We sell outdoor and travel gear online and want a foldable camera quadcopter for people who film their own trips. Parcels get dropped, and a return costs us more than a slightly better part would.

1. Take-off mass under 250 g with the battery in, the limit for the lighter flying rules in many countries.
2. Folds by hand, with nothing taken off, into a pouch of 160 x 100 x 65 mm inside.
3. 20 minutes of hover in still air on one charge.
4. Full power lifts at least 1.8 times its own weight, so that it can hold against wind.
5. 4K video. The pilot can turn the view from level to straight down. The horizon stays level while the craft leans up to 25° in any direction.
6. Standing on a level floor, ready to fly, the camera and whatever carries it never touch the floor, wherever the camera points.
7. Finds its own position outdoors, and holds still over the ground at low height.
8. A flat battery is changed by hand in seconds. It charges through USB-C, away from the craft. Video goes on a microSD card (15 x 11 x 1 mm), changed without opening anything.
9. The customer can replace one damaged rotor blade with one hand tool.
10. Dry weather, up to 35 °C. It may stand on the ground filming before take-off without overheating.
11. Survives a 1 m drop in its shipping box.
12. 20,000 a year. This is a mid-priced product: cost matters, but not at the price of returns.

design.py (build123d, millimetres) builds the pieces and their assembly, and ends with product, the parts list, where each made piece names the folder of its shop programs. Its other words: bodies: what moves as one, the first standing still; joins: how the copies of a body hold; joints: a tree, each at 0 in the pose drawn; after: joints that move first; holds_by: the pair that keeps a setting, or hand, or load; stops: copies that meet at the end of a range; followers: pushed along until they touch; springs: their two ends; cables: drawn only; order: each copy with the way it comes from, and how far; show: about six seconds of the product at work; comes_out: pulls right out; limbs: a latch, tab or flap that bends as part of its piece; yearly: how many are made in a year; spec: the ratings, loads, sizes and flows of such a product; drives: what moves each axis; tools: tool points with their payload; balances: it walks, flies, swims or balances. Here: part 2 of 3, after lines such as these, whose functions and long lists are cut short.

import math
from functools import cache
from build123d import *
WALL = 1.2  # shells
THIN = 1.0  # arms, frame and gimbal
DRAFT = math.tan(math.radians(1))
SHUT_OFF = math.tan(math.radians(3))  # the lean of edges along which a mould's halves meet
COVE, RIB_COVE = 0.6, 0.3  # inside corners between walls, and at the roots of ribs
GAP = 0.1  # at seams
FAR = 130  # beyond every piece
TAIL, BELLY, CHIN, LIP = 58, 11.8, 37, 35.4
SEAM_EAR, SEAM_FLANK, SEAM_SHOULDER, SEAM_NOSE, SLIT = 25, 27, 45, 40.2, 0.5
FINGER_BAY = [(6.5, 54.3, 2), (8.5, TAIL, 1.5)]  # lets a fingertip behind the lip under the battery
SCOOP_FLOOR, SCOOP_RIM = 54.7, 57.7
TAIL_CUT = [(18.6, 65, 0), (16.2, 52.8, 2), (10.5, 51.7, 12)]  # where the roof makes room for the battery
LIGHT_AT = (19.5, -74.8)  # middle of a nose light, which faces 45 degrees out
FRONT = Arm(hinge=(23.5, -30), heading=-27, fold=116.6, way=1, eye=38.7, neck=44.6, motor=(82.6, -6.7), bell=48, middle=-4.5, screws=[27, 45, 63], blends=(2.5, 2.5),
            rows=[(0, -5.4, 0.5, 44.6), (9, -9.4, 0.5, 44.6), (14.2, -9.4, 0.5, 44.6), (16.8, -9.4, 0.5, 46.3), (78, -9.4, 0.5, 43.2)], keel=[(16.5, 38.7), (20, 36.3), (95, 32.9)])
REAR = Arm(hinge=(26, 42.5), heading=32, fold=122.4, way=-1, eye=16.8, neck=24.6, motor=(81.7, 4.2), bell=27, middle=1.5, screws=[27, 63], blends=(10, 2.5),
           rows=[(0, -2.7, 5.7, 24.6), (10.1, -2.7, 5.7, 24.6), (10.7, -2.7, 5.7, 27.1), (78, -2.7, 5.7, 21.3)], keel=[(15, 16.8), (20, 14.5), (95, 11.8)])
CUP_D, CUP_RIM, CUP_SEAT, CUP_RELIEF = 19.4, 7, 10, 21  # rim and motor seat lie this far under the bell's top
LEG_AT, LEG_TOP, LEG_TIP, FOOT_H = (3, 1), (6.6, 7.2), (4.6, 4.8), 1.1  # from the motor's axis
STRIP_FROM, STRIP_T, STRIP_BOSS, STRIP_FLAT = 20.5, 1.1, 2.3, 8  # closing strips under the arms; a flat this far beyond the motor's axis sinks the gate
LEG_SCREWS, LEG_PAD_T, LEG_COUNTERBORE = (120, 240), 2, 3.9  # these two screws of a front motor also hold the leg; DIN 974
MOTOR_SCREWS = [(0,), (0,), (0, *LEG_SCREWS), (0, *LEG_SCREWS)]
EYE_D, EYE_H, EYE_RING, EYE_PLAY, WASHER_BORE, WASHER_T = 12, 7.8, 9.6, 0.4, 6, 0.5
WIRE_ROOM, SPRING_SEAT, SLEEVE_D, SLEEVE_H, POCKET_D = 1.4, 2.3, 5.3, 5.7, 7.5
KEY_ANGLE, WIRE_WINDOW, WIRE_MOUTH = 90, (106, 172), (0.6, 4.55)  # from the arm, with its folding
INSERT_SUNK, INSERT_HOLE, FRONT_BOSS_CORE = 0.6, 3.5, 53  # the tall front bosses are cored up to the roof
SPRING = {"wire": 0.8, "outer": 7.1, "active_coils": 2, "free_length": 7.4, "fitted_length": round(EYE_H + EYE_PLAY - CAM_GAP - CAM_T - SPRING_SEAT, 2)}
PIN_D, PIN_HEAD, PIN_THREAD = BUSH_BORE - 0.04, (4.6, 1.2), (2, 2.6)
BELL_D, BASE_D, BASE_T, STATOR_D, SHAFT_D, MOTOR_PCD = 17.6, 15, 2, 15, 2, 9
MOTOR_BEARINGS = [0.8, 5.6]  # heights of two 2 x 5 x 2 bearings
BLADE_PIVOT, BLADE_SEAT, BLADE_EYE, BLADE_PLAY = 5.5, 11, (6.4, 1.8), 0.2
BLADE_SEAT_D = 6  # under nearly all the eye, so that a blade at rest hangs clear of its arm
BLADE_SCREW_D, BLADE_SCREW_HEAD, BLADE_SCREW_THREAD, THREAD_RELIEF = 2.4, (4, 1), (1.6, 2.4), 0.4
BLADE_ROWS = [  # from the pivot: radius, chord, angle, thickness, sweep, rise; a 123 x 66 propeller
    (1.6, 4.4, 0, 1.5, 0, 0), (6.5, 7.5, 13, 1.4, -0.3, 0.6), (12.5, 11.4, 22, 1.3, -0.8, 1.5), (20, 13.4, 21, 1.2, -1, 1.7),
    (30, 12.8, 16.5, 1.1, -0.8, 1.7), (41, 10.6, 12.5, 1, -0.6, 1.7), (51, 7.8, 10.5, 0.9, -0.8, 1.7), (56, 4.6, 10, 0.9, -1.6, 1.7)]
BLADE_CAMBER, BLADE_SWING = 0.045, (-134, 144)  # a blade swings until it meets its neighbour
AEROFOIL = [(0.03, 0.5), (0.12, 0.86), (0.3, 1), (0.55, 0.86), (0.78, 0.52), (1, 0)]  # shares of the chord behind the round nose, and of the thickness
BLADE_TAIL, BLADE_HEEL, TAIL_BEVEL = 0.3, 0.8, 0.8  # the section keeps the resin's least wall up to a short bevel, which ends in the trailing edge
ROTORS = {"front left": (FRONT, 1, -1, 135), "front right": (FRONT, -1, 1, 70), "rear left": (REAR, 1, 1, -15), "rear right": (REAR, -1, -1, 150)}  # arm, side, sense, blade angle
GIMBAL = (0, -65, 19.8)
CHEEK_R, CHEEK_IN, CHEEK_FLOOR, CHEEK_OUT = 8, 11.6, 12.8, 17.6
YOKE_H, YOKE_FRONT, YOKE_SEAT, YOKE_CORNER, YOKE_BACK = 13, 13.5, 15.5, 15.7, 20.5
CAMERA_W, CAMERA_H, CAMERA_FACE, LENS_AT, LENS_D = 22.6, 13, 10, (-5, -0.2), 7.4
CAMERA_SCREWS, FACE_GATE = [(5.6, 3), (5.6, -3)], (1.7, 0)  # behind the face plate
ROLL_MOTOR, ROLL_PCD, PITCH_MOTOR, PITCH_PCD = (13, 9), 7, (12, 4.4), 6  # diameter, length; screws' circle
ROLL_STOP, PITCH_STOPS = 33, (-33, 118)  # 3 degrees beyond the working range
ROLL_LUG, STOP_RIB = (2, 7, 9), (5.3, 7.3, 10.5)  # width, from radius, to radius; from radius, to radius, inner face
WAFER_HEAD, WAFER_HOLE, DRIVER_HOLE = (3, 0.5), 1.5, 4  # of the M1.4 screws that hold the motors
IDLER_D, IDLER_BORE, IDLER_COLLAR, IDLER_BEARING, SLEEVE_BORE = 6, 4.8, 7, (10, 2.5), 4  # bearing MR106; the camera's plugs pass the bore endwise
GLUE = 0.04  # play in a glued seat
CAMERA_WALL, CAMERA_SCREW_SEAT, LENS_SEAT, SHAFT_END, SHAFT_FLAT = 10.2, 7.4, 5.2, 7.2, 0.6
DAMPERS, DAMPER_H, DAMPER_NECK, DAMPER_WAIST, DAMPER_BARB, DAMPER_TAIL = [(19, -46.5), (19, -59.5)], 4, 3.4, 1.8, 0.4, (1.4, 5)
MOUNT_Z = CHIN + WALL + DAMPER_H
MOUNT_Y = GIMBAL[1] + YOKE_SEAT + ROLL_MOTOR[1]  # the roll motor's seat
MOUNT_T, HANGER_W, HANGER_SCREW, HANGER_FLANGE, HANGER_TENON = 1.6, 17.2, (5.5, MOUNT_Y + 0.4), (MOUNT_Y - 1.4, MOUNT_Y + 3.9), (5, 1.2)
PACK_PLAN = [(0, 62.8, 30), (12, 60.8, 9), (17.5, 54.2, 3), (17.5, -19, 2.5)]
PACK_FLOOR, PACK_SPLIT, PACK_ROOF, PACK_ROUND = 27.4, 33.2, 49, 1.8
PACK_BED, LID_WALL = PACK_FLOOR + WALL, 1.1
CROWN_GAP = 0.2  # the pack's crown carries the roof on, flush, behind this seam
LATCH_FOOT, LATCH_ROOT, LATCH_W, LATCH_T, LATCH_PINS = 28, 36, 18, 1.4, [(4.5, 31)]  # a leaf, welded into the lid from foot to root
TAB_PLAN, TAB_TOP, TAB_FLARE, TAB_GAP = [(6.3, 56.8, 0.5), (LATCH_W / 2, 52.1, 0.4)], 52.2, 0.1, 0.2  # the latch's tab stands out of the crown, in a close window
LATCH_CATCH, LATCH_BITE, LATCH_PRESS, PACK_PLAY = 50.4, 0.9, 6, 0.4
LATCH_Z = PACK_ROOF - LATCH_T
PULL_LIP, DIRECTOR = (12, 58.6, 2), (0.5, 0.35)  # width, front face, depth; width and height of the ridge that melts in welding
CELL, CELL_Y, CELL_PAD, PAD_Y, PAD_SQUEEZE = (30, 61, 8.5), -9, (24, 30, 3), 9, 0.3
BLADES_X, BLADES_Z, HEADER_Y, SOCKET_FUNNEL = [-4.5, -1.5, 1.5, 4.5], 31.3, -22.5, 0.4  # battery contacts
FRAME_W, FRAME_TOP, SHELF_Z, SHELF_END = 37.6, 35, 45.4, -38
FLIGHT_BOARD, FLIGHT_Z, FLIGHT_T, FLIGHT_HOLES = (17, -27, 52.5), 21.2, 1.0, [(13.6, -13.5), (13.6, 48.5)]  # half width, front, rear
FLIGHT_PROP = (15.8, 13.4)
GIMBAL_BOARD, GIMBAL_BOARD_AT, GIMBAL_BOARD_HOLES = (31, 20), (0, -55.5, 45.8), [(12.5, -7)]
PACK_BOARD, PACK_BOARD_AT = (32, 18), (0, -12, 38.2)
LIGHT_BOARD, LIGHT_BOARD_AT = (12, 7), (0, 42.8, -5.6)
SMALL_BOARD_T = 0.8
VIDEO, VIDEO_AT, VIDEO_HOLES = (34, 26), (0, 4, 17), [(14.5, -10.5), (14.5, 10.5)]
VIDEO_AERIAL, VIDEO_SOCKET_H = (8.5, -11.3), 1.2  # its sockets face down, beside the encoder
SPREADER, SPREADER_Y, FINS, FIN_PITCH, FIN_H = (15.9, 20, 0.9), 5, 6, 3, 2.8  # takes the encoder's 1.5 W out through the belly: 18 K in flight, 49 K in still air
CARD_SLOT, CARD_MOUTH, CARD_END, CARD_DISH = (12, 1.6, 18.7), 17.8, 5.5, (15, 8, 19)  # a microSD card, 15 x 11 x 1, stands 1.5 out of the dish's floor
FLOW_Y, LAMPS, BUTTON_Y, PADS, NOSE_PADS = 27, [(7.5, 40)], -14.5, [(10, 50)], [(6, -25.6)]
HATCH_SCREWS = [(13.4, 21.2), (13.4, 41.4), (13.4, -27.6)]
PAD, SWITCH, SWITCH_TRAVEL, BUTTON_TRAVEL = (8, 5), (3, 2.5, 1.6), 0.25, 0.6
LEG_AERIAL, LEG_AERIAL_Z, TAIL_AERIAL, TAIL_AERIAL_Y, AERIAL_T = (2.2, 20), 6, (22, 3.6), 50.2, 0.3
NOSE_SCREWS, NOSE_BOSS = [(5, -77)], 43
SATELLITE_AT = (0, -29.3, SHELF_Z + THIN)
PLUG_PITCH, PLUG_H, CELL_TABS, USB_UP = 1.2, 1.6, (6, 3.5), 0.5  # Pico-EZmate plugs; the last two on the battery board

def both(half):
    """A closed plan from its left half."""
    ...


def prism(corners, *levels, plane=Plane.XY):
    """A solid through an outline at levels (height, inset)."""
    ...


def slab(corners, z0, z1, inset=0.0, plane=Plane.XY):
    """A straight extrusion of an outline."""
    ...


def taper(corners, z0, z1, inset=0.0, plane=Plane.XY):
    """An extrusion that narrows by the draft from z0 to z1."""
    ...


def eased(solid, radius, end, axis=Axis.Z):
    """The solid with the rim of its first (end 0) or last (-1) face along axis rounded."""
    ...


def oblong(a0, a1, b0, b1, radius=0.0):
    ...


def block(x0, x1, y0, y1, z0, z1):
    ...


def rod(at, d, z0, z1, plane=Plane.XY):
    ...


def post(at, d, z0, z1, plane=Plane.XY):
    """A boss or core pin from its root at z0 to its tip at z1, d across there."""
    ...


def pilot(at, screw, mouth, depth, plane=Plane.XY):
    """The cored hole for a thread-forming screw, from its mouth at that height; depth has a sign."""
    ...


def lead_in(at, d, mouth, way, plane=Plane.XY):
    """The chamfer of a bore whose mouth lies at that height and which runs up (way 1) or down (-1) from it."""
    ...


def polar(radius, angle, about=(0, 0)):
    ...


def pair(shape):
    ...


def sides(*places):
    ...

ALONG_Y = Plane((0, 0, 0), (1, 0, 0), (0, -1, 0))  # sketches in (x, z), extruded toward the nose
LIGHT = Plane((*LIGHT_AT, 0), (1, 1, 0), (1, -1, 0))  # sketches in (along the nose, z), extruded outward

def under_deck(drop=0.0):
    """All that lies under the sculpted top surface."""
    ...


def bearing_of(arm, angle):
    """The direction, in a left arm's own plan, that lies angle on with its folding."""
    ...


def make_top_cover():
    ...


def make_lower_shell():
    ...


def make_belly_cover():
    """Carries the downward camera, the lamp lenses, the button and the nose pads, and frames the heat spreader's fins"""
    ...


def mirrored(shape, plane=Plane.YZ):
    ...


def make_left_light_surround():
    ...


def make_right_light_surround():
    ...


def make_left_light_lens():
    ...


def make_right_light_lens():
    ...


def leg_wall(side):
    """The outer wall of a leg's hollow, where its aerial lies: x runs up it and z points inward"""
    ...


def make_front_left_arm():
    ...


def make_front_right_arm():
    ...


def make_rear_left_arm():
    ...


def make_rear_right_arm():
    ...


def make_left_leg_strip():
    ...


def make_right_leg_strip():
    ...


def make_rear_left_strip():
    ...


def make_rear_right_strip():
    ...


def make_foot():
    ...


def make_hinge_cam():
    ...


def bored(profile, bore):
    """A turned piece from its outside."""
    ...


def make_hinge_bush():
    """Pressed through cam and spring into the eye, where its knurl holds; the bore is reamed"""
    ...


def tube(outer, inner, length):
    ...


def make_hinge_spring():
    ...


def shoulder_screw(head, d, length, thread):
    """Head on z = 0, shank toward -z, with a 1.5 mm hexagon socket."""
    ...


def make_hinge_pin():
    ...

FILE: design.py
def make_blade_screw():
    return shoulder_screw(BLADE_SCREW_HEAD, BLADE_SCREW_D, BLADE_EYE[1] + BLADE_PLAY, BLADE_SCREW_THREAD)


# ---------------------------------------------------------------- rotors


def camber_point(row, k, lift=0.0):
    """On a blade section's middle line, from its trailing edge (k = -1) to its nose (1), raised by lift."""
    r, chord, angle, _, sweep, rise = row
    half, slope, bow = chord / 2 * math.cos(math.radians(angle)), math.tan(math.radians(angle)), BLADE_CAMBER * chord * min(angle / 10, 1) + 0.02
    return Vector(r, sweep + k * half, BLADE_EYE[1] / 2 + rise + k * half * slope + bow * (0.5 - k * k) + lift)


@cache
def make_blade_b():
    """Turns anticlockwise, seen from above."""
    sections, turns = [], [math.sqrt(back) for back, _ in AEROFOIL]
    for row in BLADE_ROWS:
        to_heel = 2 * (1 - TAIL_BEVEL / row[1])
        top, bottom = ([camber_point(row, 1 - to_heel * back, s * (row[3] * share + BLADE_HEEL * back * (1 - share)) / 2) for back, share in AEROFOIL] for s in (1, -1))
        skin = Edge.make_spline([*top[::-1], camber_point(row, 1), *bottom], parameters=[*(-t for t in turns[::-1]), 0, *turns])
        tail = [bottom[-1], camber_point(row, -1, -BLADE_TAIL / 2), camber_point(row, -1, BLADE_TAIL / 2), top[-1]]
        sections.append(Wire([skin, *(Edge.make_line(a, b) for a, b in zip(tail, tail[1:]))]))
    with BuildPart() as blade:
        add(Solid.make_loft(sections))
        add(rod((0, 0), BLADE_EYE[0], 0, BLADE_EYE[1]))
        add([rod((0, 0), BLADE_SCREW_D + BLADE_PLAY, -1, 3), lead_in((0, 0), BLADE_SCREW_D + BLADE_PLAY, BLADE_EYE[1], -1)], mode=Mode.SUBTRACT)
    return blade.part


def make_blade_a():
    return mirrored(make_blade_b(), Plane.XZ)


def make_motor_base():
    with BuildPart() as base:
        with BuildSketch():
            Circle(BASE_D / 2)
            with PolarLocations(BASE_D / 2, 3, 60):
                Circle(3, mode=Mode.SUBTRACT)
            with PolarLocations(MOTOR_PCD / 2, 3):
                Circle(0.8, mode=Mode.SUBTRACT)
        extrude(amount=BASE_T)
        add(rod((0, 0), 6, 0, MOTOR_BEARINGS[1] + 2))
        add([rod((0, 0), 4.2, 0, CUP_SEAT), rod((0, 0), 5, 0, MOTOR_BEARINGS[0] + 2), rod((0, 0), 5, MOTOR_BEARINGS[1], CUP_SEAT)], mode=Mode.SUBTRACT)
    return base.part


def wound_stator(d, bore, z0, z1, coil):
    """Nine teeth from z0 to z1, with coils that stand out by coil."""
    with BuildPart() as stator:
        with BuildSketch(Plane.XY.offset(z0)):
            Circle(d / 2)
            Circle(d / 2 - 0.5, mode=Mode.SUBTRACT)
            with PolarLocations(d / 2, 9, 20):
                Rectangle(2, 1, mode=Mode.SUBTRACT)
            with PolarLocations((d + bore) / 4, 9):
                Rectangle((d - bore) / 2 - 0.6, 1.2)
            Circle(bore / 2 + 0.7)
            Circle(bore / 2, mode=Mode.SUBTRACT)
        extrude(amount=z1 - z0)
        with BuildSketch(Plane.XY.offset(z0 - coil)):
            with PolarLocations((d + bore) / 4 + 0.1, 9):
                RectangleRounded((d - bore) / 2 - 1.7, bore * 0.33 + 0.4, 0.3)
        extrude(amount=z1 - z0 + 2 * coil)
    return stator.part


def make_motor_stator():
    return wound_stator(STATOR_D, 6, 3.6, 7.6, 0.6)


def make_motor_bell():
    with BuildPart() as bell:
        with BuildSketch(Plane.XZ):
            Polygon((0, 0.2), (1.6, 0.2), (1.6, 0.6), (SHAFT_D / 2, 0.6), (SHAFT_D / 2, 7.8), (1.6, 7.8), (1.6, 8.6), (BELL_D / 2 - 0.4, 8.6), (BELL_D / 2 - 0.4, CUP_SEAT - CUP_RIM + 0.3),
                    (BELL_D / 2, CUP_SEAT - CUP_RIM + 0.3), (BELL_D / 2, CUP_SEAT - 0.4), (BELL_D / 2 - 0.4, CUP_SEAT), (6.9, CUP_SEAT), (6.6, CUP_SEAT - 0.4), (3.1, CUP_SEAT - 0.4), (2.8, CUP_SEAT),
                    (SHAFT_D / 2, CUP_SEAT), (SHAFT_D / 2, CUP_SEAT + 0.3), (0, CUP_SEAT + 0.3), align=None)
        revolve(axis=Axis.Z)
        with BuildSketch(Plane.XY.offset(8.6)):  # air windows between the spokes
            Circle(6.6)
            Circle(3.1, mode=Mode.SUBTRACT)
            Rectangle(BELL_D, 4.2, mode=Mode.SUBTRACT)
            Rectangle(1.4, BELL_D, mode=Mode.SUBTRACT)
        extrude(amount=2, mode=Mode.SUBTRACT)
        add([rod(at, BLADE_SEAT_D, 9, BLADE_SEAT) for at in sides((BLADE_PIVOT, 0))])
        add([hole for at in sides((BLADE_PIVOT, 0)) for hole in (rod(at, BLADE_SCREW_THREAD[0], 8, BLADE_SEAT), rod(at, 1.7, BLADE_SEAT - THREAD_RELIEF, BLADE_SEAT))], mode=Mode.SUBTRACT)
    return bell.part


def make_motor_magnets():
    with BuildPart() as magnets:
        with BuildSketch(Plane.XY.offset(3.6)):
            Circle(BELL_D / 2 - 0.4)
            Circle(STATOR_D / 2 + 0.2, mode=Mode.SUBTRACT)
            with PolarLocations(STATOR_D / 2 + 0.2, 12):
                Rectangle(1, 0.6, mode=Mode.SUBTRACT)
        extrude(amount=4.2)
    return magnets.part


def make_motor_bearing():
    with BuildPart() as bearing:
        add(tube(5, SHAFT_D + 0.04, 2))
        add([Pos(0, 0, z) * tube(4.2, 2.9, 0.2) for z in (0, 1.8)], mode=Mode.SUBTRACT)
    return bearing.part


# ---------------------------------------------------------------- gimbal


def make_damper():
    """Of 30 Shore A, pulled through each plate by a tail. On four such waists the gimbal swings at 60 Hz, well under the rotors' 140"""
    neck, waist, flange, top = DAMPER_NECK / 2, DAMPER_WAIST / 2, DAMPER_NECK / 2 + 0.8, DAMPER_H / 2 + WALL
    barb, tail, end = neck + DAMPER_BARB, DAMPER_TAIL[0] / 2, top + DAMPER_TAIL[1]
    with BuildPart() as damper:
        with BuildSketch(Plane.XZ) as half:
            Polygon((0, 0), (waist, 0), (waist, DAMPER_H / 2 - 0.6), (flange, DAMPER_H / 2 - 0.6), (flange, DAMPER_H / 2), (neck, DAMPER_H / 2), (neck, top), (barb, top), (barb, top + 0.3),
                    (tail, top + 1.9), (tail, end), (0, end), align=None)
            fillet(half.vertices().sort_by_distance((waist, DAMPER_H / 2 - 0.6))[0], 0.5)
            mirror(about=Plane.XZ)
        revolve(axis=Axis.Z)
    return damper.part


def hanger_tenon(play=0.0):
    return Pos(0, HANGER_SCREW[1]) * slab(centred(HANGER_TENON, 0), MOUNT_Z - 0.5, MOUNT_Z + WALL, -play)


def mount_holes():
    """Through the mount's plate."""
    x, y, z = GIMBAL_BOARD_AT
    holes = [rod(at, DAMPER_NECK, MOUNT_Z - 1, z) for at in sides(*DAMPERS)] + [pilot((x + a, y + b), 1.4, z, MOUNT_Z - z) for a, b in sides(*GIMBAL_BOARD_HOLES)]
    holes += [*(lead_in(at, DAMPER_NECK, MOUNT_Z, 1) for at in sides(*DAMPERS)), *(rod(at, 1.9, MOUNT_Z - 1, z) for at in sides(HANGER_SCREW)), hanger_tenon(GAP)]
    return holes + [slab(oblong(-8, 8, -59, -50, 2.5), MOUNT_Z - 1, z), slab(oblong(-7.5, 7.5, -45.2, -42.2, 1), MOUNT_Z - 1, z)]


def make_gimbal_mount():
    """Stands on the dampers, with the gimbal board on top and the hanger under its ribbed tongue"""
    (x, rear), (_, front) = DAMPERS
    tongue, end = HANGER_W / 2 + 2, HANGER_FLANGE[1]
    with BuildPart() as mount:
        add(slab(both([(tongue, end, 1), (tongue, rear + 3.3, 2), (x + 3.3, rear + 3.3, 3.2), (x + 3.3, front - 3.3, 3.2), (16.5, front - 3.3, 1), (14.5, front - 6, 2)]), MOUNT_Z, MOUNT_Z + WALL))
        add(pair(block(tongue - 1.4, tongue - 0.4, front + 2, end - 1, MOUNT_Z + 0.5, SHELF_Z - 0.8)))
        add([rod((GIMBAL_BOARD_AT[0] + a, GIMBAL_BOARD_AT[1] + b), 3.2, MOUNT_Z + 0.5, GIMBAL_BOARD_AT[2]) for a, b in sides(*GIMBAL_BOARD_HOLES)])
        add([rod(at, 1.8, MOUNT_Z + 0.5, GIMBAL_BOARD_AT[2]) for at in sides((13.5, -47.5))])
        add(mount_holes(), mode=Mode.SUBTRACT)
    return mount.part


def hanger_pilots():
    return [pilot(at, 1.7, MOUNT_Z, -5.4) for at in sides(HANGER_SCREW)]


def make_gimbal_hanger():
    """Holds the roll motor and its two stops. With it the gimbal is built and tried on the bench, and goes on or off with two screws"""
    half, axis, back, (lug, lug_from, lug_to) = HANGER_W / 2, (0, GIMBAL[2]), MOUNT_Y + MOUNT_T, ROLL_LUG
    ring = ROLL_MOTOR[0] / 2 + 1.1
    stop = Pos(0, 0, GIMBAL[2]) * Rot(0, ROLL_STOP, 0) * block(lug / 2 + 0.02, lug / 2 + 1.5, MOUNT_Y - 2.9, MOUNT_Y + 0.5, lug_from, lug_to + 0.3)
    with BuildPart() as hanger:
        add(prism(both([(ring, GIMBAL[2] - ring, ring - 0.2), (half - 0.1, MOUNT_Z - 0.5)]), (-back, 0.05), (-HANGER_SCREW[1], 0), (-MOUNT_Y, 0.02), plane=ALONG_Y))
        add([rod(axis, 2 * ring - 0.2, -MOUNT_Y - 0.5, 0.8 - MOUNT_Y, ALONG_Y), *pair(stop), hanger_tenon()])
        add([taper(oblong(-half, half, MOUNT_Z - WALL, MOUNT_Z), -HANGER_SCREW[1], -y, plane=ALONG_Y) for y in HANGER_FLANGE])
        add([rod(at, 3.6, MOUNT_Z - 6.4, MOUNT_Z) for at in sides(HANGER_SCREW)])
        add(pair(taper(oblong(5.7, 7, GIMBAL[2] + 2, MOUNT_Z - 0.5), 0.5 - back, -HANGER_FLANGE[1], plane=ALONG_Y)))
        add([rod(axis, ROLL_MOTOR[0] + 0.1, -MOUNT_Y, FAR, ALONG_Y), block(-2.6, 2.6, MOUNT_Y - 1, MOUNT_Y, GIMBAL[2], GIMBAL[2] + ring + 1)], mode=Mode.SUBTRACT)  # the motor's seat, open for its flex
        add([*(rod((0, GIMBAL[2] + s * ROLL_PCD / 2), WAFER_HOLE, -back, -MOUNT_Y, ALONG_Y) for s in (1, -1)), *hanger_pilots()], mode=Mode.SUBTRACT)
    return hanger.part


def yoke_gap():
    """The room between the cheeks, which opens toward the front."""
    return slab(both([(CHEEK_IN, YOKE_FRONT, COVE), (CHEEK_IN + 0.4, -30, 0)]), -FAR, FAR)


def yoke_side(inset=0.0):
    """The arm of a cheek, in (y, z)."""
    return [(0, -YOKE_H / 2 + inset), (YOKE_CORNER - inset, -YOKE_H / 2 + YOKE_CORNER * DRAFT + inset), (YOKE_CORNER - inset, YOKE_H / 2 - YOKE_CORNER * DRAFT - inset), (0, YOKE_H / 2 - inset)]


def cheek_pocket(side):
    """What a cheek hides: the pitch motor on the left; the idler bearing on the right, through whose seat a driver reaches that motor's screws"""
    out, floor, screws = side * (CHEEK_OUT + 0.5), side * CHEEK_FLOOR, [(0, s * PITCH_PCD / 2) for s in (1, -1)]
    with BuildPart() as pocket:
        hollows = post((0, 0), 2 * (CHEEK_R - THIN) - 0.1, out, floor + (side > 0), Plane.YZ), taper([(*at, COVE) for at in yoke_side(THIN)], out, floor, plane=Plane.YZ)
        add([eased(hollow, RIB_COVE, 0 if side > 0 else -1, Axis.X) for hollow in hollows])
        if side > 0:
            add(rod((0, 0), PITCH_MOTOR[0] + 0.1, floor, out, Plane.YZ))
            add([rod((0, 0), SHAFT_D + 0.6, CHEEK_IN - 0.5, floor, Plane.YZ), *(rod(at, WAFER_HOLE, CHEEK_IN - 0.5, floor, Plane.YZ) for at in screws)])
        else:
            mouth = floor - IDLER_BEARING[1] + 0.1
            add(rod((0, 0), IDLER_BEARING[0] + 1.9, floor, mouth, Plane.YZ), mode=Mode.SUBTRACT)
            add([rod((0, 0), IDLER_BEARING[0] + GLUE, floor, out, Plane.YZ), rod((0, 0), IDLER_BEARING[0] - 1, floor, 0.5 - CHEEK_IN, Plane.YZ)])
            add([lead_in((0, 0), IDLER_BEARING[0] - 0.2, mouth, 1, Plane.YZ), *(rod(at, DRIVER_HOLE, floor, 0.5 - CHEEK_IN, Plane.YZ) for at in screws)])
    return pocket.part


def yoke_stops():
    """The lug that meets the hanger's stops, and the rib on the left cheek that each end of the camera front's rim meets"""
    (lug, lug_from, lug_to), (inner, outer, face), (up, down) = ROLL_LUG, STOP_RIB, PITCH_STOPS
    near, far, floor = polar(inner, 90 + up), polar(outer, 90 + up), polar(CHEEK_R - 0.1, down - 90)[1] + 0.02
    rib = slab([near, (near[0] + 1, floor), (YOKE_FRONT + 0.5, floor - 0.1), (YOKE_FRONT + 0.5, far[1] + 0.1), far], 0, CHEEK_IN + 0.5, plane=Plane.YZ)
    flank = slab([(face + 0.03, 0), (FAR, 0), (FAR, YOKE_BACK), (face - 0.17, YOKE_BACK)], -FAR, FAR)
    return [rib & flank, prism(oblong(-lug / 2, lug / 2, lug_from, lug_to), (-YOKE_FRONT, -0.09), (MOUNT_T + GIMBAL[1] - MOUNT_Y, 0), plane=ALONG_Y)]


def yoke_windows():
    """Cored from behind, with a way for the leads and their plugs"""
    pocket, way = (eased(taper(oblong(8.2, x, -z, z, 0.8), -YOKE_BACK - 1, -YOKE_FRONT - THIN, plane=ALONG_Y), RIB_COVE, 0, Axis.Y) for x, z in ((14, 5.1), (15.6, 3.2)))
    return pair(pocket + way + taper(oblong(12, CHEEK_OUT + 1, -3.2, 3.2), -YOKE_BACK - 1, -YOKE_CORNER - 2, plane=ALONG_Y))


def make_yoke():
    with BuildPart() as yoke:
        add(slab(both([(CHEEK_OUT - 2.6, YOKE_BACK, 1), (CHEEK_OUT, YOKE_CORNER), (CHEEK_OUT, 0)]), -CHEEK_R, CHEEK_R))
        add(taper(oblong(-FAR, FAR, -YOKE_H / 2, YOKE_H / 2), 0, -YOKE_BACK - 1, plane=ALONG_Y), mode=Mode.INTERSECT)
        add([rod((0, 0), 2 * CHEEK_R, -CHEEK_OUT, CHEEK_OUT, Plane.YZ), post((0, 0), ROLL_MOTOR[0] + 2.8, -YOKE_FRONT, -YOKE_BACK, ALONG_Y)])
        add([yoke_gap(), cheek_pocket(1), cheek_pocket(-1)], mode=Mode.SUBTRACT)
        add(eased(post((0, 0), ROLL_MOTOR[0] + 0.6, -YOKE_BACK - 1, -YOKE_SEAT, ALONG_Y), RIB_COVE, 0, Axis.Y), mode=Mode.SUBTRACT)
        add(yoke_stops())
        add(yoke_windows(), mode=Mode.SUBTRACT)
        add([rod((0, s * ROLL_PCD / 2), WAFER_HOLE, -YOKE_SEAT, -YOKE_FRONT, ALONG_Y) for s in (1, -1)], mode=Mode.SUBTRACT)
    return yoke.part


def make_cheek_cap():
    with BuildPart() as cap:
        with BuildSketch():
            Circle(CHEEK_R)
            Polygon(*yoke_side(), align=None)
        extrude(amount=THIN)
        chamfer(cap.edges().group_by(Axis.Z)[-1], 0.45)
        with BuildSketch():  # locates it in the pocket
            with Locations((10.5, YOKE_H / 2 - 2), (10.5, 2 - YOKE_H / 2)):
                Rectangle(6, 1.2)
        extrude(amount=-1.2)
    return cap.part


def gimbal_stator(d, length, pcd):
    """Base with two tapped holes, bearing tube and windings."""
    with BuildPart() as stator:
        add([rod((0, 0), d, 0, 1.4), rod((0, 0), 4.4, 0, length - 1.8 * (length > 5) - 0.8)])
        add(wound_stator(d - 2.2, 4.4, 1.9, length - 1.8 * (length > 5) - 1.1, 0.3))
        add([rod((0, 0), SHAFT_D + 0.04, 0, length), *(rod((0, s * pcd / 2), 1.4, 0, 1.6) for s in (1, -1))], mode=Mode.SUBTRACT)
    return stator.part


def make_roll_stator():
    return gimbal_stator(*ROLL_MOTOR, ROLL_PCD)


def make_pitch_stator():
    return gimbal_stator(*PITCH_MOTOR, PITCH_PCD)


def make_roll_rotor():
    d, length = ROLL_MOTOR
    with BuildPart() as rotor:
        add(rod((0, 0), d, 1.7, length))
        add(rod((0, 0), d - 1.8, 1.7, length - 2.3), mode=Mode.SUBTRACT)
        add(rod((0, 0), SHAFT_D, 0.3, length))
        add([rod((0, s * ROLL_PCD / 2), 1.4, length - 2.3, length) for s in (1, -1)], mode=Mode.SUBTRACT)
    return rotor.part


def make_pitch_rotor():
    """Its shaft comes out through the base, with a flat for the camera."""
    d, length = PITCH_MOTOR
    with BuildPart() as rotor:
        add(rod((0, 0), d, 1.6, length))
        add(rod((0, 0), d - 1.8, 1.6, length - 0.6), mode=Mode.SUBTRACT)
        add(rod((0, 0), SHAFT_D, SHAFT_END - CHEEK_FLOOR, length))
        add(block(SHAFT_FLAT, 2, -2, 2, SHAFT_END - CHEEK_FLOOR, CAMERA_WALL - CHEEK_FLOOR), mode=Mode.SUBTRACT)
    return rotor.part


def idler_profile():
    """(radius, z) of the hollow idler pin; z = 0 is the camera's inner wall, +z is outward."""
    wall, seat = CAMERA_W / 2 - CAMERA_WALL + 0.05, CHEEK_FLOOR - CAMERA_WALL
    r, collar, end = (IDLER_D - GLUE) / 2, IDLER_COLLAR / 2, seat + IDLER_BEARING[1]
    return [(collar, -0.7), (collar, 0), (r, 0), (r, wall), (collar, wall), (collar, seat), (r, seat), (r, end - 0.2), (r - 0.2, end)]


def make_idler_pin():
    return bored(idler_profile(), IDLER_BORE)


def make_idler_sleeve():
    """Stretches over the camera's plugs, and keeps its leads off the pin's edges; z = 0 as on the pin."""
    (_, start), *_, (_, end) = idler_profile()
    with BuildPart() as sleeve:
        add(rod((0, 0), IDLER_BORE - GLUE, start - 0.1, end + 0.2))
        add(rod((0, 0), SLEEVE_BORE, start - 1, end + 1), mode=Mode.SUBTRACT)
    return sleeve.part

def camera_body(inset=0.0):
    """Barrel and snout; with an inset, the room in them."""
    left, right = (CAMERA_WALL - 1.4, -CAMERA_WALL) if inset else (CAMERA_W / 2, -CAMERA_W / 2)
    face = oblong(right, left, -CAMERA_H / 2 + inset, CAMERA_H / 2 - inset, 2 - inset)
    with BuildPart() as body:
        add(rod((0, 0), 2 * (CHEEK_R - 0.1 - inset), -CAMERA_W, CAMERA_W, Plane.YZ))
        add(prism(oblong(right, left, -20, 20), (-10, 10 * DRAFT), (0, 0), (10, 10 * DRAFT), plane=ALONG_Y), mode=Mode.INTERSECT)
        if inset:
            add(taper(face, 0, CAMERA_FACE - 2 * WALL, plane=ALONG_Y))
        else:
            add(prism(face, (0, 0), (CAMERA_FACE - 0.3, (CAMERA_FACE - 0.3) * DRAFT), (CAMERA_FACE, 0.45), plane=ALONG_Y))
    return body.part


def face_plate_outline():
    return oblong(-CAMERA_W / 2 + 1.2, CAMERA_W / 2 - 1.2, -CAMERA_H / 2 + 1.2, CAMERA_H / 2 - 1.2, 1.2)


def shaft_rib(depth):
    """Lengthens the pitch shaft's seat in a half of the camera"""
    return taper(oblong(SHAFT_END - 0.1, CAMERA_WALL, -1.8, 1.8), depth, 0, plane=ALONG_Y)


def camera_seats():
    """Where the halves close on the pitch shaft and the idler pin, with room for the motor's screws"""
    shaft = rod((0, 0), SHAFT_D + GLUE, 0, CAMERA_W, Plane.YZ) - block(0, CAMERA_WALL, SHAFT_FLAT + GLUE / 2, 2, -2, 2)
    return [shaft & block(SHAFT_END - 0.3, CAMERA_W, -2, 2, -2, 2), rod((0, 0), PITCH_PCD + WAFER_HEAD[0] + 0.8, CAMERA_WALL, CAMERA_W, Plane.YZ), rod((0, 0), IDLER_D, -CAMERA_W, 0.5 - CAMERA_WALL, Plane.YZ)]


def camera_front_holes():
    """The face plate's recess, a hole that takes its gate, and the screws' counterbores."""
    recess = slab(face_plate_outline(), CAMERA_FACE - WALL, CAMERA_FACE + 1, plane=ALONG_Y)
    return [recess, rod(FACE_GATE, 2, CAMERA_FACE - 2 * WALL, CAMERA_FACE, ALONG_Y), *(rod(at, 3, CAMERA_SCREW_SEAT, CAMERA_FACE, ALONG_Y) for at in CAMERA_SCREWS)]


def make_camera_front():
    with BuildPart() as room:
        add(camera_body(THIN))
        add([post(LENS_AT, LENS_D + 2.2, CAMERA_FACE, LENS_SEAT, ALONG_Y), shaft_rib(CAMERA_FACE)], mode=Mode.SUBTRACT)
        add([boss for at in CAMERA_SCREWS for boss in (post(at, 3.4, CAMERA_FACE, 0, ALONG_Y), rod(at, 4.9, CAMERA_SCREW_SEAT - THIN, CAMERA_FACE, ALONG_Y))], mode=Mode.SUBTRACT)
    with BuildPart() as front:
        add(camera_body())
        add([room.part, block(-20, 20, 0, 20, -20, 20)], mode=Mode.SUBTRACT)
        add(camera_seats() + camera_front_holes(), mode=Mode.SUBTRACT)
        add([post(LENS_AT, LENS_D + GLUE, LENS_SEAT - 1, CAMERA_FACE, ALONG_Y), *(post(at, 1.5, -1, CAMERA_FACE - 1, ALONG_Y) for at in CAMERA_SCREWS)], mode=Mode.SUBTRACT)
    return front.part


def make_camera_back():
    with BuildPart() as room:
        add(camera_body(THIN))
        add([shaft_rib(-CHEEK_R), *(post(at, 3.4, -CHEEK_R, 0, ALONG_Y) for at in CAMERA_SCREWS)], mode=Mode.SUBTRACT)
    with BuildPart() as back:
        add(camera_body())
        add([room.part, block(-20, 20, -20, 0, -20, 20)], mode=Mode.SUBTRACT)
        add(slab([(CAMERA_WALL, 0), (20, 0), (20, 10), (CAMERA_WALL - 10 * DRAFT, 10)], -20, 20), mode=Mode.SUBTRACT)  # passes the yoke's stop
        add(camera_seats(), mode=Mode.SUBTRACT)
        add([pilot(at, 1.4, 0, -5.3, ALONG_Y) for at in CAMERA_SCREWS], mode=Mode.SUBTRACT)
    return back.part


def make_face_plate():
    with BuildPart() as plate:
        add(slab(face_plate_outline(), 0, WALL, 0.05))
        add(Solid.make_cone(LENS_D / 2 + 0.05, LENS_D / 2 + 0.25, WALL, Plane((*LENS_AT, 0))), mode=Mode.SUBTRACT)
    return plate.part


def make_camera_lens():
    """M7 lens barrel with its stepped mouth; z = 0 is the holder's shoulder."""
    r, end = LENS_D / 2, CAMERA_FACE - LENS_SEAT - 0.3
    with BuildPart() as lens:
        with BuildSketch(Plane.XZ):
            Polygon((0, 0), (r, 0), (r, end - 0.2), (r - 0.2, end), (r - 0.9, end), (r - 1.1, end - 0.4), (2.2, end - 0.4), (2.2, end - 1.2), (0, end - 1.2), align=None)
        revolve(axis=Axis.Z)
    return lens.part


def make_camera_glass():
    end = CAMERA_FACE - LENS_SEAT - 0.3
    with BuildPart() as glass:
        with BuildSketch(Plane.XZ):
            with BuildLine():
                Polyline((0, end - 0.2), (0, end - 1.2), (2.2, end - 1.2), (2.2, end - 0.7))
                TangentArc((0, end - 0.2), (2.2, end - 0.7), tangent=(1, 0))
            make_face()
        revolve(axis=Axis.Z)
    return glass.part


def make_camera_sensor():
    """Lens holder on the board that carries the image and inertial sensors"""
    with BuildPart() as sensor:
        add([block(-4.2, 4.2, -4.2, 4.2, -3.3, 0), block(-4.3, 8.2, -4.6, 4.6, -4.1, -3.3), block(5, 7.5, -1.5, 1.5, -3.3, -2.4)])
    return sensor.part


# ---------------------------------------------------------------- battery


def pack_half(z, wall=0.0):
    """The tray or the lid as one solid, from the split to height z; with a wall, the room in it."""
    return eased(taper(both(PACK_PLAN), PACK_SPLIT, z, wall), PACK_ROUND - wall, 0 if z < PACK_SPLIT else -1)


def lid_body(wall=0.0):
    """The lid with the crown on its tail; with a wall, the room in it."""
    behind_roof = taper(both(TAIL_CUT), PACK_ROOF - PACK_ROUND - 1, SCOOP_RIM, CROWN_GAP + wall - 0.05)
    with BuildPart() as body:
        add(taper(both(PACK_PLAN), PACK_SPLIT, SCOOP_RIM, wall) & behind_roof)
        add(pack_half(PACK_ROOF - wall, wall))
        add(under_deck(1.1 * wall), mode=Mode.INTERSECT)
    return body.part


def pack_ribs(z0, z1):
    """Slots for the battery board"""
    y = PACK_BOARD_AT[1]
    return [rib for a in (y + 0.1, y - SMALL_BOARD_T - WALL - 0.1) for rib in pair(prism(oblong(PACK_BOARD[0] / 2 - 0.9, PACK_PLAN[2][0] - 0.6, a, a + WALL), (z0, -0.02), (z1, 0.04)))]


def pack_socket_notch(deeper=0.0):
    sill = BLADES_Z - 1.9
    return slab(both([(7.1 + (z - sill) * SHUT_OFF * 1.5, z) for z in (sill - deeper, PACK_ROOF)]), -PACK_PLAN[-1][1] - WALL - COVE, 40, plane=ALONG_Y)


def pack_usb_notch():
    """Round a USB-C receptacle, 9 x 3.3"""
    y, top = PACK_BOARD_AT[1] - SMALL_BOARD_T, PACK_BOARD_AT[2] + USB_UP + 4.8
    foot, flare = PACK_SPLIT - 1, (top - PACK_SPLIT + 1) * SHUT_OFF
    return slab([(y - 3.5 - flare, foot), (y + 0.2 + flare, foot), (y + 0.2, top, 0.6), (y - 3.5, top, 0.6)], PACK_PLAN[2][0] - 2, 40, plane=Plane.YZ)


def latch_plan(foot):
    """The leaf from y = foot, with the base of the tab at its end."""
    return both([TAB_PLAN[0], (LATCH_W / 2, TAB_PLAN[1][1], 1.5), (LATCH_W / 2, foot, 1)])


def latch_window():
    """Through roof and crown for the leaf and the tab, with the bed for the leaf's foot."""
    play = TAB_FLARE + TAB_GAP
    return prism(latch_plan(LATCH_FOOT - 0.4), (LATCH_Z, -play), (TAB_TOP + 1, -play - 0.05))


def pack_bulkhead():
    """Stops the cells and keeps them off the board; their tabs pass over its sill, between its wings"""
    root, face = PACK_BED, (CELL_Y - 2.5, CELL_Y - 0.5)  # 2 thick, to hold the upper cell in a drop
    sill = prism(oblong(0.6 - PACK_PLAN[2][0], PACK_PLAN[2][0] - 0.6, *face), (root, -0.05), (PACK_SPLIT - 0.6, 0))
    return [sill, *pair(prism(oblong(9.5, 14, *face), (PACK_SPLIT - 0.6, 0), (PACK_BED + 2 * CELL[2] - 0.6, 0.12)))]


def energy_director():
    """On the tray's rim; it melts into the lid's"""
    width, height = DIRECTOR
    outer, inner = (prism(both(PACK_PLAN), (PACK_SPLIT, (LID_WALL + s * width) / 2), (PACK_SPLIT + height, LID_WALL / 2 + s * 0.02)) for s in (-1, 1))
    return outer - inner - pack_socket_notch() - pack_usb_notch()


def make_battery_tray():
    sill, *wings = pack_bulkhead()
    with BuildPart() as room:
        add(pack_half(PACK_BED, WALL))
        add(sill, mode=Mode.SUBTRACT)
        fillet(room.edges(Select.NEW), RIB_COVE)
    with BuildPart() as tray:
        add(pack_half(PACK_FLOOR))
        add([room.part, pack_socket_notch()], mode=Mode.SUBTRACT)
        add([*pack_ribs(PACK_BED, PACK_SPLIT - 0.2), *wings, energy_director()])
        width, face, depth = PULL_LIP
        add(taper(oblong(-width / 2, width / 2, face, face + WALL, 0.5), PACK_FLOOR + 0.5, PACK_FLOOR - depth))
        add([lip for y in (5, 42) for lip in pair(prism(oblong(15.25, 16.35, y - 4, y + 4), (PACK_FLOOR + 0.9, -0.06), (PACK_SPLIT + 1.5, 0.01)))])  # locate the lid for welding
        tip = TAB_PLAN[0][1]
        pressed = Pos(0, LATCH_ROOT, PACK_ROOF - LATCH_T / 2) * Rot(-LATCH_PRESS, 0, 0) * block(-FAR, FAR, 0, FAR, -LATCH_T / 2, FAR)
        add(prism(oblong(-6, 6, tip - 1.3, tip + 0.1), (PACK_FLOOR + 0.5, -0.2), (PACK_ROOF, 0)) - pressed)  # stops the latch
    return tray.part


def make_battery_lid():
    land = PACK_BED + 2 * CELL[2] + CELL_PAD[2] * (1 - PAD_SQUEEZE)
    width, height = DIRECTOR
    with BuildPart() as lid:
        add(lid_body())
        add([lid_body(LID_WALL), pack_usb_notch()], mode=Mode.SUBTRACT)
        add(latch_window(), mode=Mode.SUBTRACT)
        add(slab(oblong(-LATCH_W / 2 - 1.6, LATCH_W / 2 + 1.6, LATCH_FOOT - 2, LATCH_ROOT, 0.6), LATCH_Z - THIN, PACK_ROOF - LID_WALL) - latch_window())  # under the leaf's foot
        add([post(at, 1.5, LATCH_Z, PACK_ROOF - 0.2) for at in sides(*LATCH_PINS)])  # locate the latch
        add([slab([(y - width / 2, LATCH_Z), (y + width / 2, LATCH_Z), (y, LATCH_Z + height)], 1 - LATCH_W / 2, LATCH_W / 2 - 1, plane=Plane.YZ) for y in (LATCH_FOOT + 1, LATCH_ROOT - 1.5)])  # melt into it
        add(pack_ribs(PACK_ROOF - LID_WALL, PACK_BOARD_AT[2] + 5.5))
        add(Pos(0, PAD_Y) * prism(centred(CELL_PAD, 2), (land, -0.3), (PACK_ROOF - LID_WALL, -2)))  # squeezes the pad
    return lid.part


def tab_core():
    """The hollow under the tab"""
    return taper(both(TAB_PLAN), LATCH_Z, TAB_TOP - WALL, THIN)


def make_battery_latch():
    """A leaf with a barb behind the cover's catch, and the tab that frees it."""
    catch, barb = PACK_ROOF + PACK_PLAY + LATCH_BITE, LATCH_CATCH - PACK_PLAY
    with BuildPart() as latch:
        add(eased(prism(both(TAB_PLAN), (LATCH_Z, -TAB_FLARE), (TAB_TOP, 0)), 0.2, -1))
        add(slab(latch_plan(LATCH_FOOT), LATCH_Z, PACK_ROOF))  # leaf
        add(slab([(barb - 3.2, PACK_ROOF), (barb - 0.5, catch), (barb, catch), (barb, PACK_ROOF)], -5, 5, plane=Plane.YZ))  # barb
        add(tab_core(), mode=Mode.SUBTRACT)
        add([rod(at, 1.7, LATCH_Z, PACK_ROOF) for at in sides(*LATCH_PINS)], mode=Mode.SUBTRACT)
    return latch.part


def make_cell():
    with BuildPart() as cell:
        Box(*CELL, align=(Align.CENTER, Align.MIN, Align.MIN))
        fillet(cell.edges().filter_by(Axis.Y), 1.5)
    return cell.part


def make_cell_pad():
    with BuildPart() as pad:
        with BuildSketch():
            RectangleRounded(*CELL_PAD[:2], 2)
        extrude(amount=CELL_PAD[2])
    return pad.part


def make_battery_socket():
    """Four-way blade socket, 3 mm pitch, with funnels; z = 0 is the battery board."""
    depth = PACK_BOARD_AT[1] - SMALL_BOARD_T - PACK_PLAN[-1][1] - 0.1
    with BuildPart() as socket:
        add(block(-7, 7, -1.8, 1.8, 0, depth))
        add([prism(oblong(x - 0.3, x + 0.3, -1.2, 1.2), (0.8, 0), (depth - 2 * SOCKET_FUNNEL, 0), (depth, -SOCKET_FUNNEL)) for x in BLADES_X], mode=Mode.SUBTRACT)
    return socket.part


def make_battery_header():
    """Four-way blade header, 3 mm pitch; z = 0 is the flight board."""
    z = BLADES_Z - FLIGHT_Z - FLIGHT_T
    with BuildPart() as header:
        add(block(-7, 7, -2, 2, 0, z + 2))
        add([prism(oblong(x - 0.25, x + 0.25, z - 1.1, z + 1.1), (-2, 0), (-7.4, 0), (-8, 0.18), plane=ALONG_Y) for x in BLADES_X])
    return header.part


# ---------------------------------------------------------------- frame, boards and modules


def frame_windows():
    return [slab(oblong(-12, 12, y0, y1, 3), PACK_FLOOR - 2, PACK_FLOOR + 1) for y0, y1 in ((-8, 15), (20, 43))]


def frame_gate():
    """The opening for the battery header, which also clears the gates of the battery's case."""
    return prism(oblong(-10.2, 10.2, -24, -13.6), (FLIGHT_Z, 0), (SHELF_Z, (SHELF_Z - FLIGHT_Z) * SHUT_OFF))


def shelf_plan():
    root = PACK_PLAN[-1][1] - 0.9
    return both([(12, root, 0), (12, root - 1.5, 1), (10.5, root - 3, 1), (10.5, SHELF_END, 1)])


def frame_room():
    """Its nose narrows, and centres the battery to 0.1 before the contacts meet."""
    nose, half = PACK_PLAN[-1][1] - 0.45, PACK_PLAN[-1][0] + 0.6
    return eased(taper(both([(half, FAR, 2), (half, nose + 12, 20), (half - 0.2, nose + 8, 20), (half - 0.2, nose, 1.5)]), PACK_ROOF + 1, PACK_FLOOR - 0.1), COVE, 0)


def above_frame(drop=0.0):
    """All that lies above the frame's rim, which is as high as the shelf at the nose."""
    front, top = PACK_PLAN[-1][1] - 1.55, SHELF_Z + THIN
    rim = [(-FAR, top), (front + 4, top), (front + 10, FRAME_TOP), (TAIL - 8, FRAME_TOP), (TAIL, PACK_FLOOR + 1), (FAR, PACK_FLOOR + 1)]
    return slab([*((y, z - drop) for y, z in rim), (FAR, FAR), (-FAR, FAR)], -FAR, FAR, plane=Plane.YZ)


def frame_counterbores():
    return [post(at, 3.5, PACK_FLOOR + 1, FLIGHT_Z + FLIGHT_T + THIN) for at in sides(*FLIGHT_HOLES)]


def make_middle_frame():
    """The battery's tray, with feet on the flight board and a shelf for the satellite module."""
    floor, front = PACK_FLOOR - 0.1 - THIN, PACK_PLAN[-1][1] - 1.55
    plan = both([*((x, y - 0.2, r) for x, y, r in FINGER_BAY), (FRAME_W / 2, TAIL - 0.2, 1), (FRAME_W / 2, front + 0.3, 2.2)])
    with BuildPart() as frame:
        add(prism(plan, (floor, 0), (SHELF_Z + 2 * THIN, -0.35)))
        add(above_frame(), mode=Mode.SUBTRACT)
        add([frame_room(), frame_gate(), *frame_windows()], mode=Mode.SUBTRACT)
        add(slab(shelf_plan(), SHELF_Z, SHELF_Z + THIN))
        add(pair(slab(oblong(9.3, 10.3, SHELF_END + 1, front - 1.6), SHELF_Z + 0.5, SHELF_Z + 3)))
        add((slab(plan, SEAM_EAR + GAP, floor + 0.5, GAP) - slab(plan, 0, FAR, GAP + THIN)) & block(-17.6, 17.6, TAIL - 6, FAR, 0, FAR))
        add([post(at, 5.5, floor + 0.5, FLIGHT_Z + FLIGHT_T) for at in sides(*FLIGHT_HOLES)])
        add([post(at, 2, floor + 0.5, FLIGHT_Z + FLIGHT_T) for at in sides(FLIGHT_PROP)])  # back the board as plugs are pressed on
        add(frame_counterbores(), mode=Mode.SUBTRACT)
        add([rod(at, 1.9, FLIGHT_Z, floor) for at in sides(*FLIGHT_HOLES)], mode=Mode.SUBTRACT)
    return frame.part


def board(corners, thickness, holes=(), d=1.6):
    with BuildPart() as part:
        add(slab(corners, 0, thickness))
        if holes:
            add([rod(at, d, 0, thickness) for at in holes], mode=Mode.SUBTRACT)
    return part.part


def centred(size, radius):
    return oblong(-size[0] / 2, size[0] / 2, -size[1] / 2, size[1] / 2, radius)


def make_flight_board():
    half, front, rear = FLIGHT_BOARD
    return board(oblong(-half, half, front, rear, 2), FLIGHT_T, sides(*FLIGHT_HOLES), 1.9)


def make_gimbal_board():
    return board(centred(GIMBAL_BOARD, 1.5), SMALL_BOARD_T, sides(*GIMBAL_BOARD_HOLES))


def make_battery_board():
    return board(centred(PACK_BOARD, 1), SMALL_BOARD_T)


def make_light_board():
    return board(centred(LIGHT_BOARD, 0.5), SMALL_BOARD_T)


def make_video_module():
    """Board with the encoder and the sockets for camera and aerials underneath; radio can, supply plug and microSD socket on top."""
    with BuildPart() as module:
        add(board(centred(VIDEO, 1.5), SMALL_BOARD_T, sides(*VIDEO_HOLES)))
        add([block(-6, 6, -6, 6, -VIDEO_SOCKET_H, 0), block(-14, -2, -6, 6, SMALL_BOARD_T, 2.4), block(CARD_END - 1.5, CARD_MOUTH, -7, 7, SMALL_BOARD_T, 2.6)])
        add([block(-5, 5, -13, -10, -VIDEO_SOCKET_H, 0), block(-11, -5, 9, 13, SMALL_BOARD_T, 2.6), *(rod(at, 2, -VIDEO_SOCKET_H, 0) for at in sides(VIDEO_AERIAL))])
        add(block(CARD_END, CARD_MOUTH, -5.6, 5.6, 1.15, 2.25), mode=Mode.SUBTRACT)
    return module.part


def spreader_section():
    """Base on y = 0, fins toward -y."""
    width, _, wall = SPREADER
    corners = [(width / 2, 0), (-width / 2, 0)]
    for k in range(FINS):
        x = k * FIN_PITCH - width / 2
        corners += [(x, -wall)] * (k > 0) + [(x, -wall - FIN_H), (x + wall, -wall - FIN_H)] + [(x + wall, -wall)] * (k < FINS - 1)
    return [(round(x, 2), round(y, 2)) for x, y in corners]


def make_heat_spreader():
    with BuildPart() as spreader:
        with BuildSketch():
            Polygon(*spreader_section(), align=None)
        extrude(amount=SPREADER[1] / 2, both=True)
    return spreader.part


def make_satellite_module():
    """Shield can, board and 15 mm ceramic patch."""
    with BuildPart() as module:
        add([block(-7, 7, -7, 7, 0, 1.6), slab(centred((18, 17), 1), 1.6, 2.4), slab(centred((15, 15), 1.5), 2.4, 6)])
    return module.part


def make_flow_camera():
    """Lens down, on z = 0."""
    with BuildPart() as module:
        add([rod((0, 0), 6, 0, 2.8), block(-4, 4, -4, 4, 2.8, 4), block(-6, 6, -5, 5, 4, 4.8)])
        add(Solid.make_cone(1.8, 0.9, 0.6), mode=Mode.SUBTRACT)
    return module.part


def make_lamp_lens():
    with BuildPart() as lens:
        add([rod((0, 0), 4.92, 0, WALL), rod((0, 0), 7, WALL, WALL + THIN)])
    return lens.part


def make_power_button():
    """Clear, so that the status lamp beside the switch shines through it."""
    with BuildPart() as button:
        add([rod((0, 0), 6.6, 0, 2.4), rod((0, 0), 8.6, 2.4, 3.4)])
        add(post((0, 0), 4.4, 3.4, THIN), mode=Mode.SUBTRACT)
        add(post((0, 0), 2, THIN, FLIGHT_Z - SWITCH[2] + SWITCH_TRAVEL - BUTTON_TRAVEL - BELLY - GAP))
    return button.part


def make_power_switch():
    """Tact switch; z = 0 is the board."""
    with BuildPart() as switch:
        add(slab(centred(SWITCH, 0.2), 0, SWITCH[2] - SWITCH_TRAVEL))
        add(rod((0, 0), 1.54, 0.6 - SWITCH_TRAVEL, SWITCH[2]), mode=Mode.SUBTRACT)
    return switch.part


def make_switch_plunger():
    with BuildPart() as plunger:
        add(rod((0, 0), 1.5, 0.6, SWITCH[2]))
    return plunger.part


def make_leg_aerial():
    return board(oblong(0, LEG_AERIAL[1], -LEG_AERIAL[0] / 2, LEG_AERIAL[0] / 2, 0.3), AERIAL_T)


def make_tail_aerial():
    return board(centred(TAIL_AERIAL, 0.5), AERIAL_T)


def make_hinge_insert():
    with BuildPart() as insert:
        add([rod((0, 0), 3, -3, 0)])
        add(rod((0, 0), PIN_THREAD[0], -3, 0), mode=Mode.SUBTRACT)
    return insert.part


def pan_screw(d, length, head_d, head_h, point):
    with BuildPart() as screw:
        with BuildSketch(Plane.XZ):
            Polygon((0, -length), (d / 2 - point * 0.5, -length), (d / 2, point - length), (d / 2, 0), (head_d / 2, 0), (head_d / 2, head_h * 0.55), (head_d * 0.35, head_h), (0, head_h), align=None)
        revolve(axis=Axis.Z)
        with BuildSketch(Plane.XY.offset(head_h)):
            Rectangle(head_d * 0.55, d * 0.25)
            Rectangle(d * 0.25, head_d * 0.55)
        extrude(amount=-head_h * 0.6, mode=Mode.SUBTRACT)
    return screw.part


def tapping_screw(d, length):
    return pan_screw(d, length, round(1.9 * d, 1), 0.83 * d, 0.8 * d)


def make_belly_pad():
    with BuildPart() as pad:
        Cylinder(PAD[0] / 2, PAD[1], align=(Align.CENTER, Align.CENTER, Align.MAX))
        fillet(pad.edges().group_by(Axis.Z)[0], 1)
    return pad.part


# ---------------------------------------------------------------- the craft

if __name__ == "__main__":
    units = list(ROTORS.values())
    hinges = [arm.place(side) * Pos(0, 0, arm.eye) for arm, side, _, _ in units]
    motors = [arm.place(side) * Pos(arm.motor[0], side * arm.motor[1], arm.bell - CUP_SEAT) for arm, side, _, _ in units]
    bells = [Pos(motor.position) * Rot(0, 0, angle) for motor, (_, _, _, angle) in zip(motors, units)]
    pivots = [[bell * Rot(0, 0, turn) * Pos(BLADE_PIVOT, 0, BLADE_SEAT) for turn in (0, 180)] for bell in bells]
    up, gimbal, right_light = Rot(180, 0, 0), Pos(*GIMBAL), Plane((-LIGHT_AT[0], LIGHT_AT[1], 0), (1, -1, 0), (-1, -1, 0))
    forward, roll_seat = gimbal * ALONG_Y.location, Pos(0, MOUNT_Y, GIMBAL[2]) * ALONG_Y.location
    to_left, to_right = gimbal * Plane.YZ.location, gimbal * Plane((0, 0, 0), (0, 1, 0), (-1, 0, 0)).location
    lens_seat = forward * Pos(*LENS_AT, LENS_SEAT)
    pack_board = Pos(*PACK_BOARD_AT) * ALONG_Y.location

    base, stator, bell, magnets, bearing = make_motor_base(), make_motor_stator(), make_motor_bell(), make_motor_magnets(), make_motor_bearing()
    blade_a, blade_b, blade_screw, foot, cap, cell = make_blade_a(), make_blade_b(), make_blade_screw(), make_foot(), make_cheek_cap(), make_cell()
    pin, cam, spring, damper, light_board, lamp, pad = make_hinge_pin(), make_hinge_cam(), make_hinge_spring(), make_damper(), make_light_board(), make_lamp_lens(), make_belly_pad()
    washer, bush, insert, aerial = tube(EYE_D, WASHER_BORE, WASHER_T), make_hinge_bush(), make_hinge_insert(), make_leg_aerial()
    shell_screw, strip_screw, board_screw, camera_screw = tapping_screw(1.7, 6), tapping_screw(1.4, 5), tapping_screw(1.4, 4), tapping_screw(1.4, 12)
    motor_screw, leg_screw = (pan_screw(1.6, length, 3.2, 1.3, 0.2) for length in (3, 5))
    micro_screw, mount_screw, yoke_screw = (pan_screw(1.4, length, *WAFER_HEAD, 0.2) for length in (2.5, 3, 4))

    assembly = Compound(children=[
        Location() * make_lower_shell(),  # Lower shell-1
        Location() * make_top_cover(),  # Top cover-1
        Location() * make_belly_cover(),  # Belly cover-1
        *[Pos(*at, BELLY + STRIP_BOSS - THIN) * up * strip_screw for at in sides(*HATCH_SCREWS)],  # Cover screw
        Location() * make_middle_frame(),  # Middle frame-1
        LIGHT.location * make_left_light_surround(),  # Left light surround-1
        right_light.location * make_right_light_surround(),  # Right light surround-1
        LIGHT.location * make_left_light_lens(),  # Left light lens-1
        right_light.location * make_right_light_lens(),  # Right light lens-1
        *[plane.location * Pos(*LIGHT_BOARD_AT) * light_board for plane in (LIGHT, right_light)],  # Light board
        Pos(0, 0, FLIGHT_Z) * make_flight_board(),  # Flight board-1
        Pos(0, HEADER_Y, FLIGHT_Z + FLIGHT_T) * make_battery_header(),  # Battery header-1
        Pos(0, BUTTON_Y, FLIGHT_Z) * up * make_power_switch(),  # Power switch-1
        Pos(0, BUTTON_Y, FLIGHT_Z) * up * make_switch_plunger(),  # Switch plunger-1
        Pos(0, TAIL_AERIAL_Y, BELLY + WALL) * make_tail_aerial(),  # Tail aerial-1
        Pos(*VIDEO_AT) * make_video_module(),  # Video module-1
        Pos(0, SPREADER_Y, VIDEO_AT[2] - VIDEO_SOCKET_H) * ALONG_Y.location * make_heat_spreader(),  # Heat spreader-1
        Pos(*SATELLITE_AT) * make_satellite_module(),  # Satellite module-1
        Pos(0, FLOW_Y, BELLY + WALL) * make_flow_camera(),  # Downward camera-1
        *[Pos(*at, BELLY) * lamp for at in sides(*LAMPS)],  # Lamp lens
        Pos(0, BUTTON_Y, BELLY + GAP) * make_power_button(),  # Power button-1
        *[Pos(*at, BELLY) * pad for at in sides(*PADS, *NOSE_PADS)],  # Belly pad
        *[Pos(*at, FLIGHT_Z + FLIGHT_T + THIN) * shell_screw for at in sides(*FLIGHT_HOLES)],  # Shell screw
        *[Pos(*at, NOSE_BOSS - WALL) * up * shell_screw for at in sides(*NOSE_SCREWS)],  # Shell screw
        *[Pos(*VIDEO_AT) * Pos(*at, SMALL_BOARD_T) * board_screw for at in sides(*VIDEO_HOLES)],  # Board screw
        *[Pos(*GIMBAL_BOARD_AT) * Pos(*at, SMALL_BOARD_T) * board_screw for at in sides(*GIMBAL_BOARD_HOLES)],  # Board screw
        FRONT.place(1) * make_front_left_arm(),  # Front left arm-1
        FRONT.place(-1) * make_front_right_arm(),  # Front right arm-1
        REAR.place(1) * make_rear_left_arm(),  # Rear left arm-1
        REAR.place(-1) * make_rear_right_arm(),  # Rear right arm-1
        FRONT.place(1) * make_left_leg_strip(),  # Left leg strip-1
        FRONT.place(-1) * make_right_leg_strip(),  # Right leg strip-1
        REAR.place(1) * make_rear_left_strip(),  # Rear left strip-1
        REAR.place(-1) * make_rear_right_strip(),  # Rear right strip-1
        *[FRONT.place(side) * Pos(FRONT.motor[0] + LEG_AT[0], side * (FRONT.motor[1] + LEG_AT[1])) * foot for side in (1, -1)],  # Foot
        *[leg_wall(side).location * aerial for side in (1, -1)],  # Leg aerial
        *[Pos(arm.at(side, u, arm.middle, arm.under(u) + STRIP_BOSS - THIN)) * up * strip_screw for arm, side, _, _ in units for u in arm.screws],  # Strip screw
        *[hinge * Pos(0, 0, -WASHER_T) * washer for hinge in hinges],  # Hinge washer
        *[hinge * Pos(0, 0, SPRING_SEAT) * spring for hinge in hinges],  # Hinge spring
        *[hinge * Pos(0, 0, SPRING_SEAT + SPRING["fitted_length"]) * Rot(0, 0, side * bearing_of(arm, KEY_ANGLE)) * cam for hinge, (arm, side, _, _) in zip(hinges, units)],  # Hinge cam
        *[hinge * bush for hinge in hinges],  # Hinge bush
        *[hinge * Pos(0, 0, -WASHER_T - WALL) * up * pin for hinge in hinges],  # Hinge pin
        *[hinge * Pos(0, 0, EYE_H + EYE_PLAY + INSERT_SUNK) * up * insert for hinge in hinges],  # Hinge insert
        *[motor * base for motor in motors],  # Motor base
        *[motor * stator for motor in motors],  # Motor stator
        *[motor * Pos(0, 0, z) * bearing for motor in motors for z in MOTOR_BEARINGS],  # Motor bearing
        *[place * bell for place in bells],  # Motor bell
        *[place * magnets for place in bells],  # Motor magnets
        *[motor * Pos(*polar(MOTOR_PCD / 2, a), -WALL) * up * motor_screw for motor, angles in zip(motors, MOTOR_SCREWS) for a in angles],  # Motor screw
        *[motor * Pos(*polar(MOTOR_PCD / 2, a), -WALL - LEG_PAD_T) * up * leg_screw for motor in motors[:2] for a in LEG_SCREWS],  # Leg screw
        *[pivot * blade_a for pivot in pivots[0] + pivots[3]],  # Blade A
        *[pivot * blade_b for pivot in pivots[1] + pivots[2]],  # Blade B
        *[pivot * Pos(0, 0, BLADE_EYE[1] + BLADE_PLAY) * blade_screw for two in pivots for pivot in two],  # Blade screw
        *[Pos(*at, MOUNT_Z - DAMPER_H / 2) * damper for at in sides(*DAMPERS)],  # Damper
        Location() * make_gimbal_mount(),  # Gimbal mount-1
        Location() * make_gimbal_hanger(),  # Gimbal hanger-1

        *[Pos(*at, MOUNT_Z + WALL) * shell_screw for at in sides(HANGER_SCREW)],  # Hanger screw
        Pos(*GIMBAL_BOARD_AT) * make_gimbal_board(),  # Gimbal board-1
        roll_seat * make_roll_stator(),  # Roll stator-1
        roll_seat * make_roll_rotor(),  # Roll rotor-1
        *[roll_seat * Pos(0, s * ROLL_PCD / 2, -MOUNT_T) * up * mount_screw for s in (1, -1)],  # Roll motor screw
        gimbal * make_yoke(),  # Yoke-1
        *[forward * Pos(0, s * ROLL_PCD / 2, -YOKE_FRONT) * yoke_screw for s in (1, -1)],  # Yoke screw
        *[side * Pos(0, 0, CHEEK_OUT) * cap for side in (to_left, to_right)],  # Cheek cap
        to_left * Pos(0, 0, CHEEK_FLOOR) * make_pitch_stator(),  # Pitch stator-1
        to_left * Pos(0, 0, CHEEK_FLOOR) * make_pitch_rotor(),  # Pitch rotor-1
        *[to_left * Pos(0, s * PITCH_PCD / 2, CHEEK_IN + 0.12) * up * micro_screw for s in (1, -1)],  # Pitch motor screw
        to_right * Pos(0, 0, CHEEK_FLOOR) * tube(IDLER_BEARING[0], 8.8, IDLER_BEARING[1]),  # Idler bearing outer ring-1
        to_right * Pos(0, 0, CHEEK_FLOOR) * tube(7.2, IDLER_D, IDLER_BEARING[1]),  # Idler bearing inner ring-1
        to_right * Pos(0, 0, CAMERA_WALL) * make_idler_pin(),  # Idler pin-1
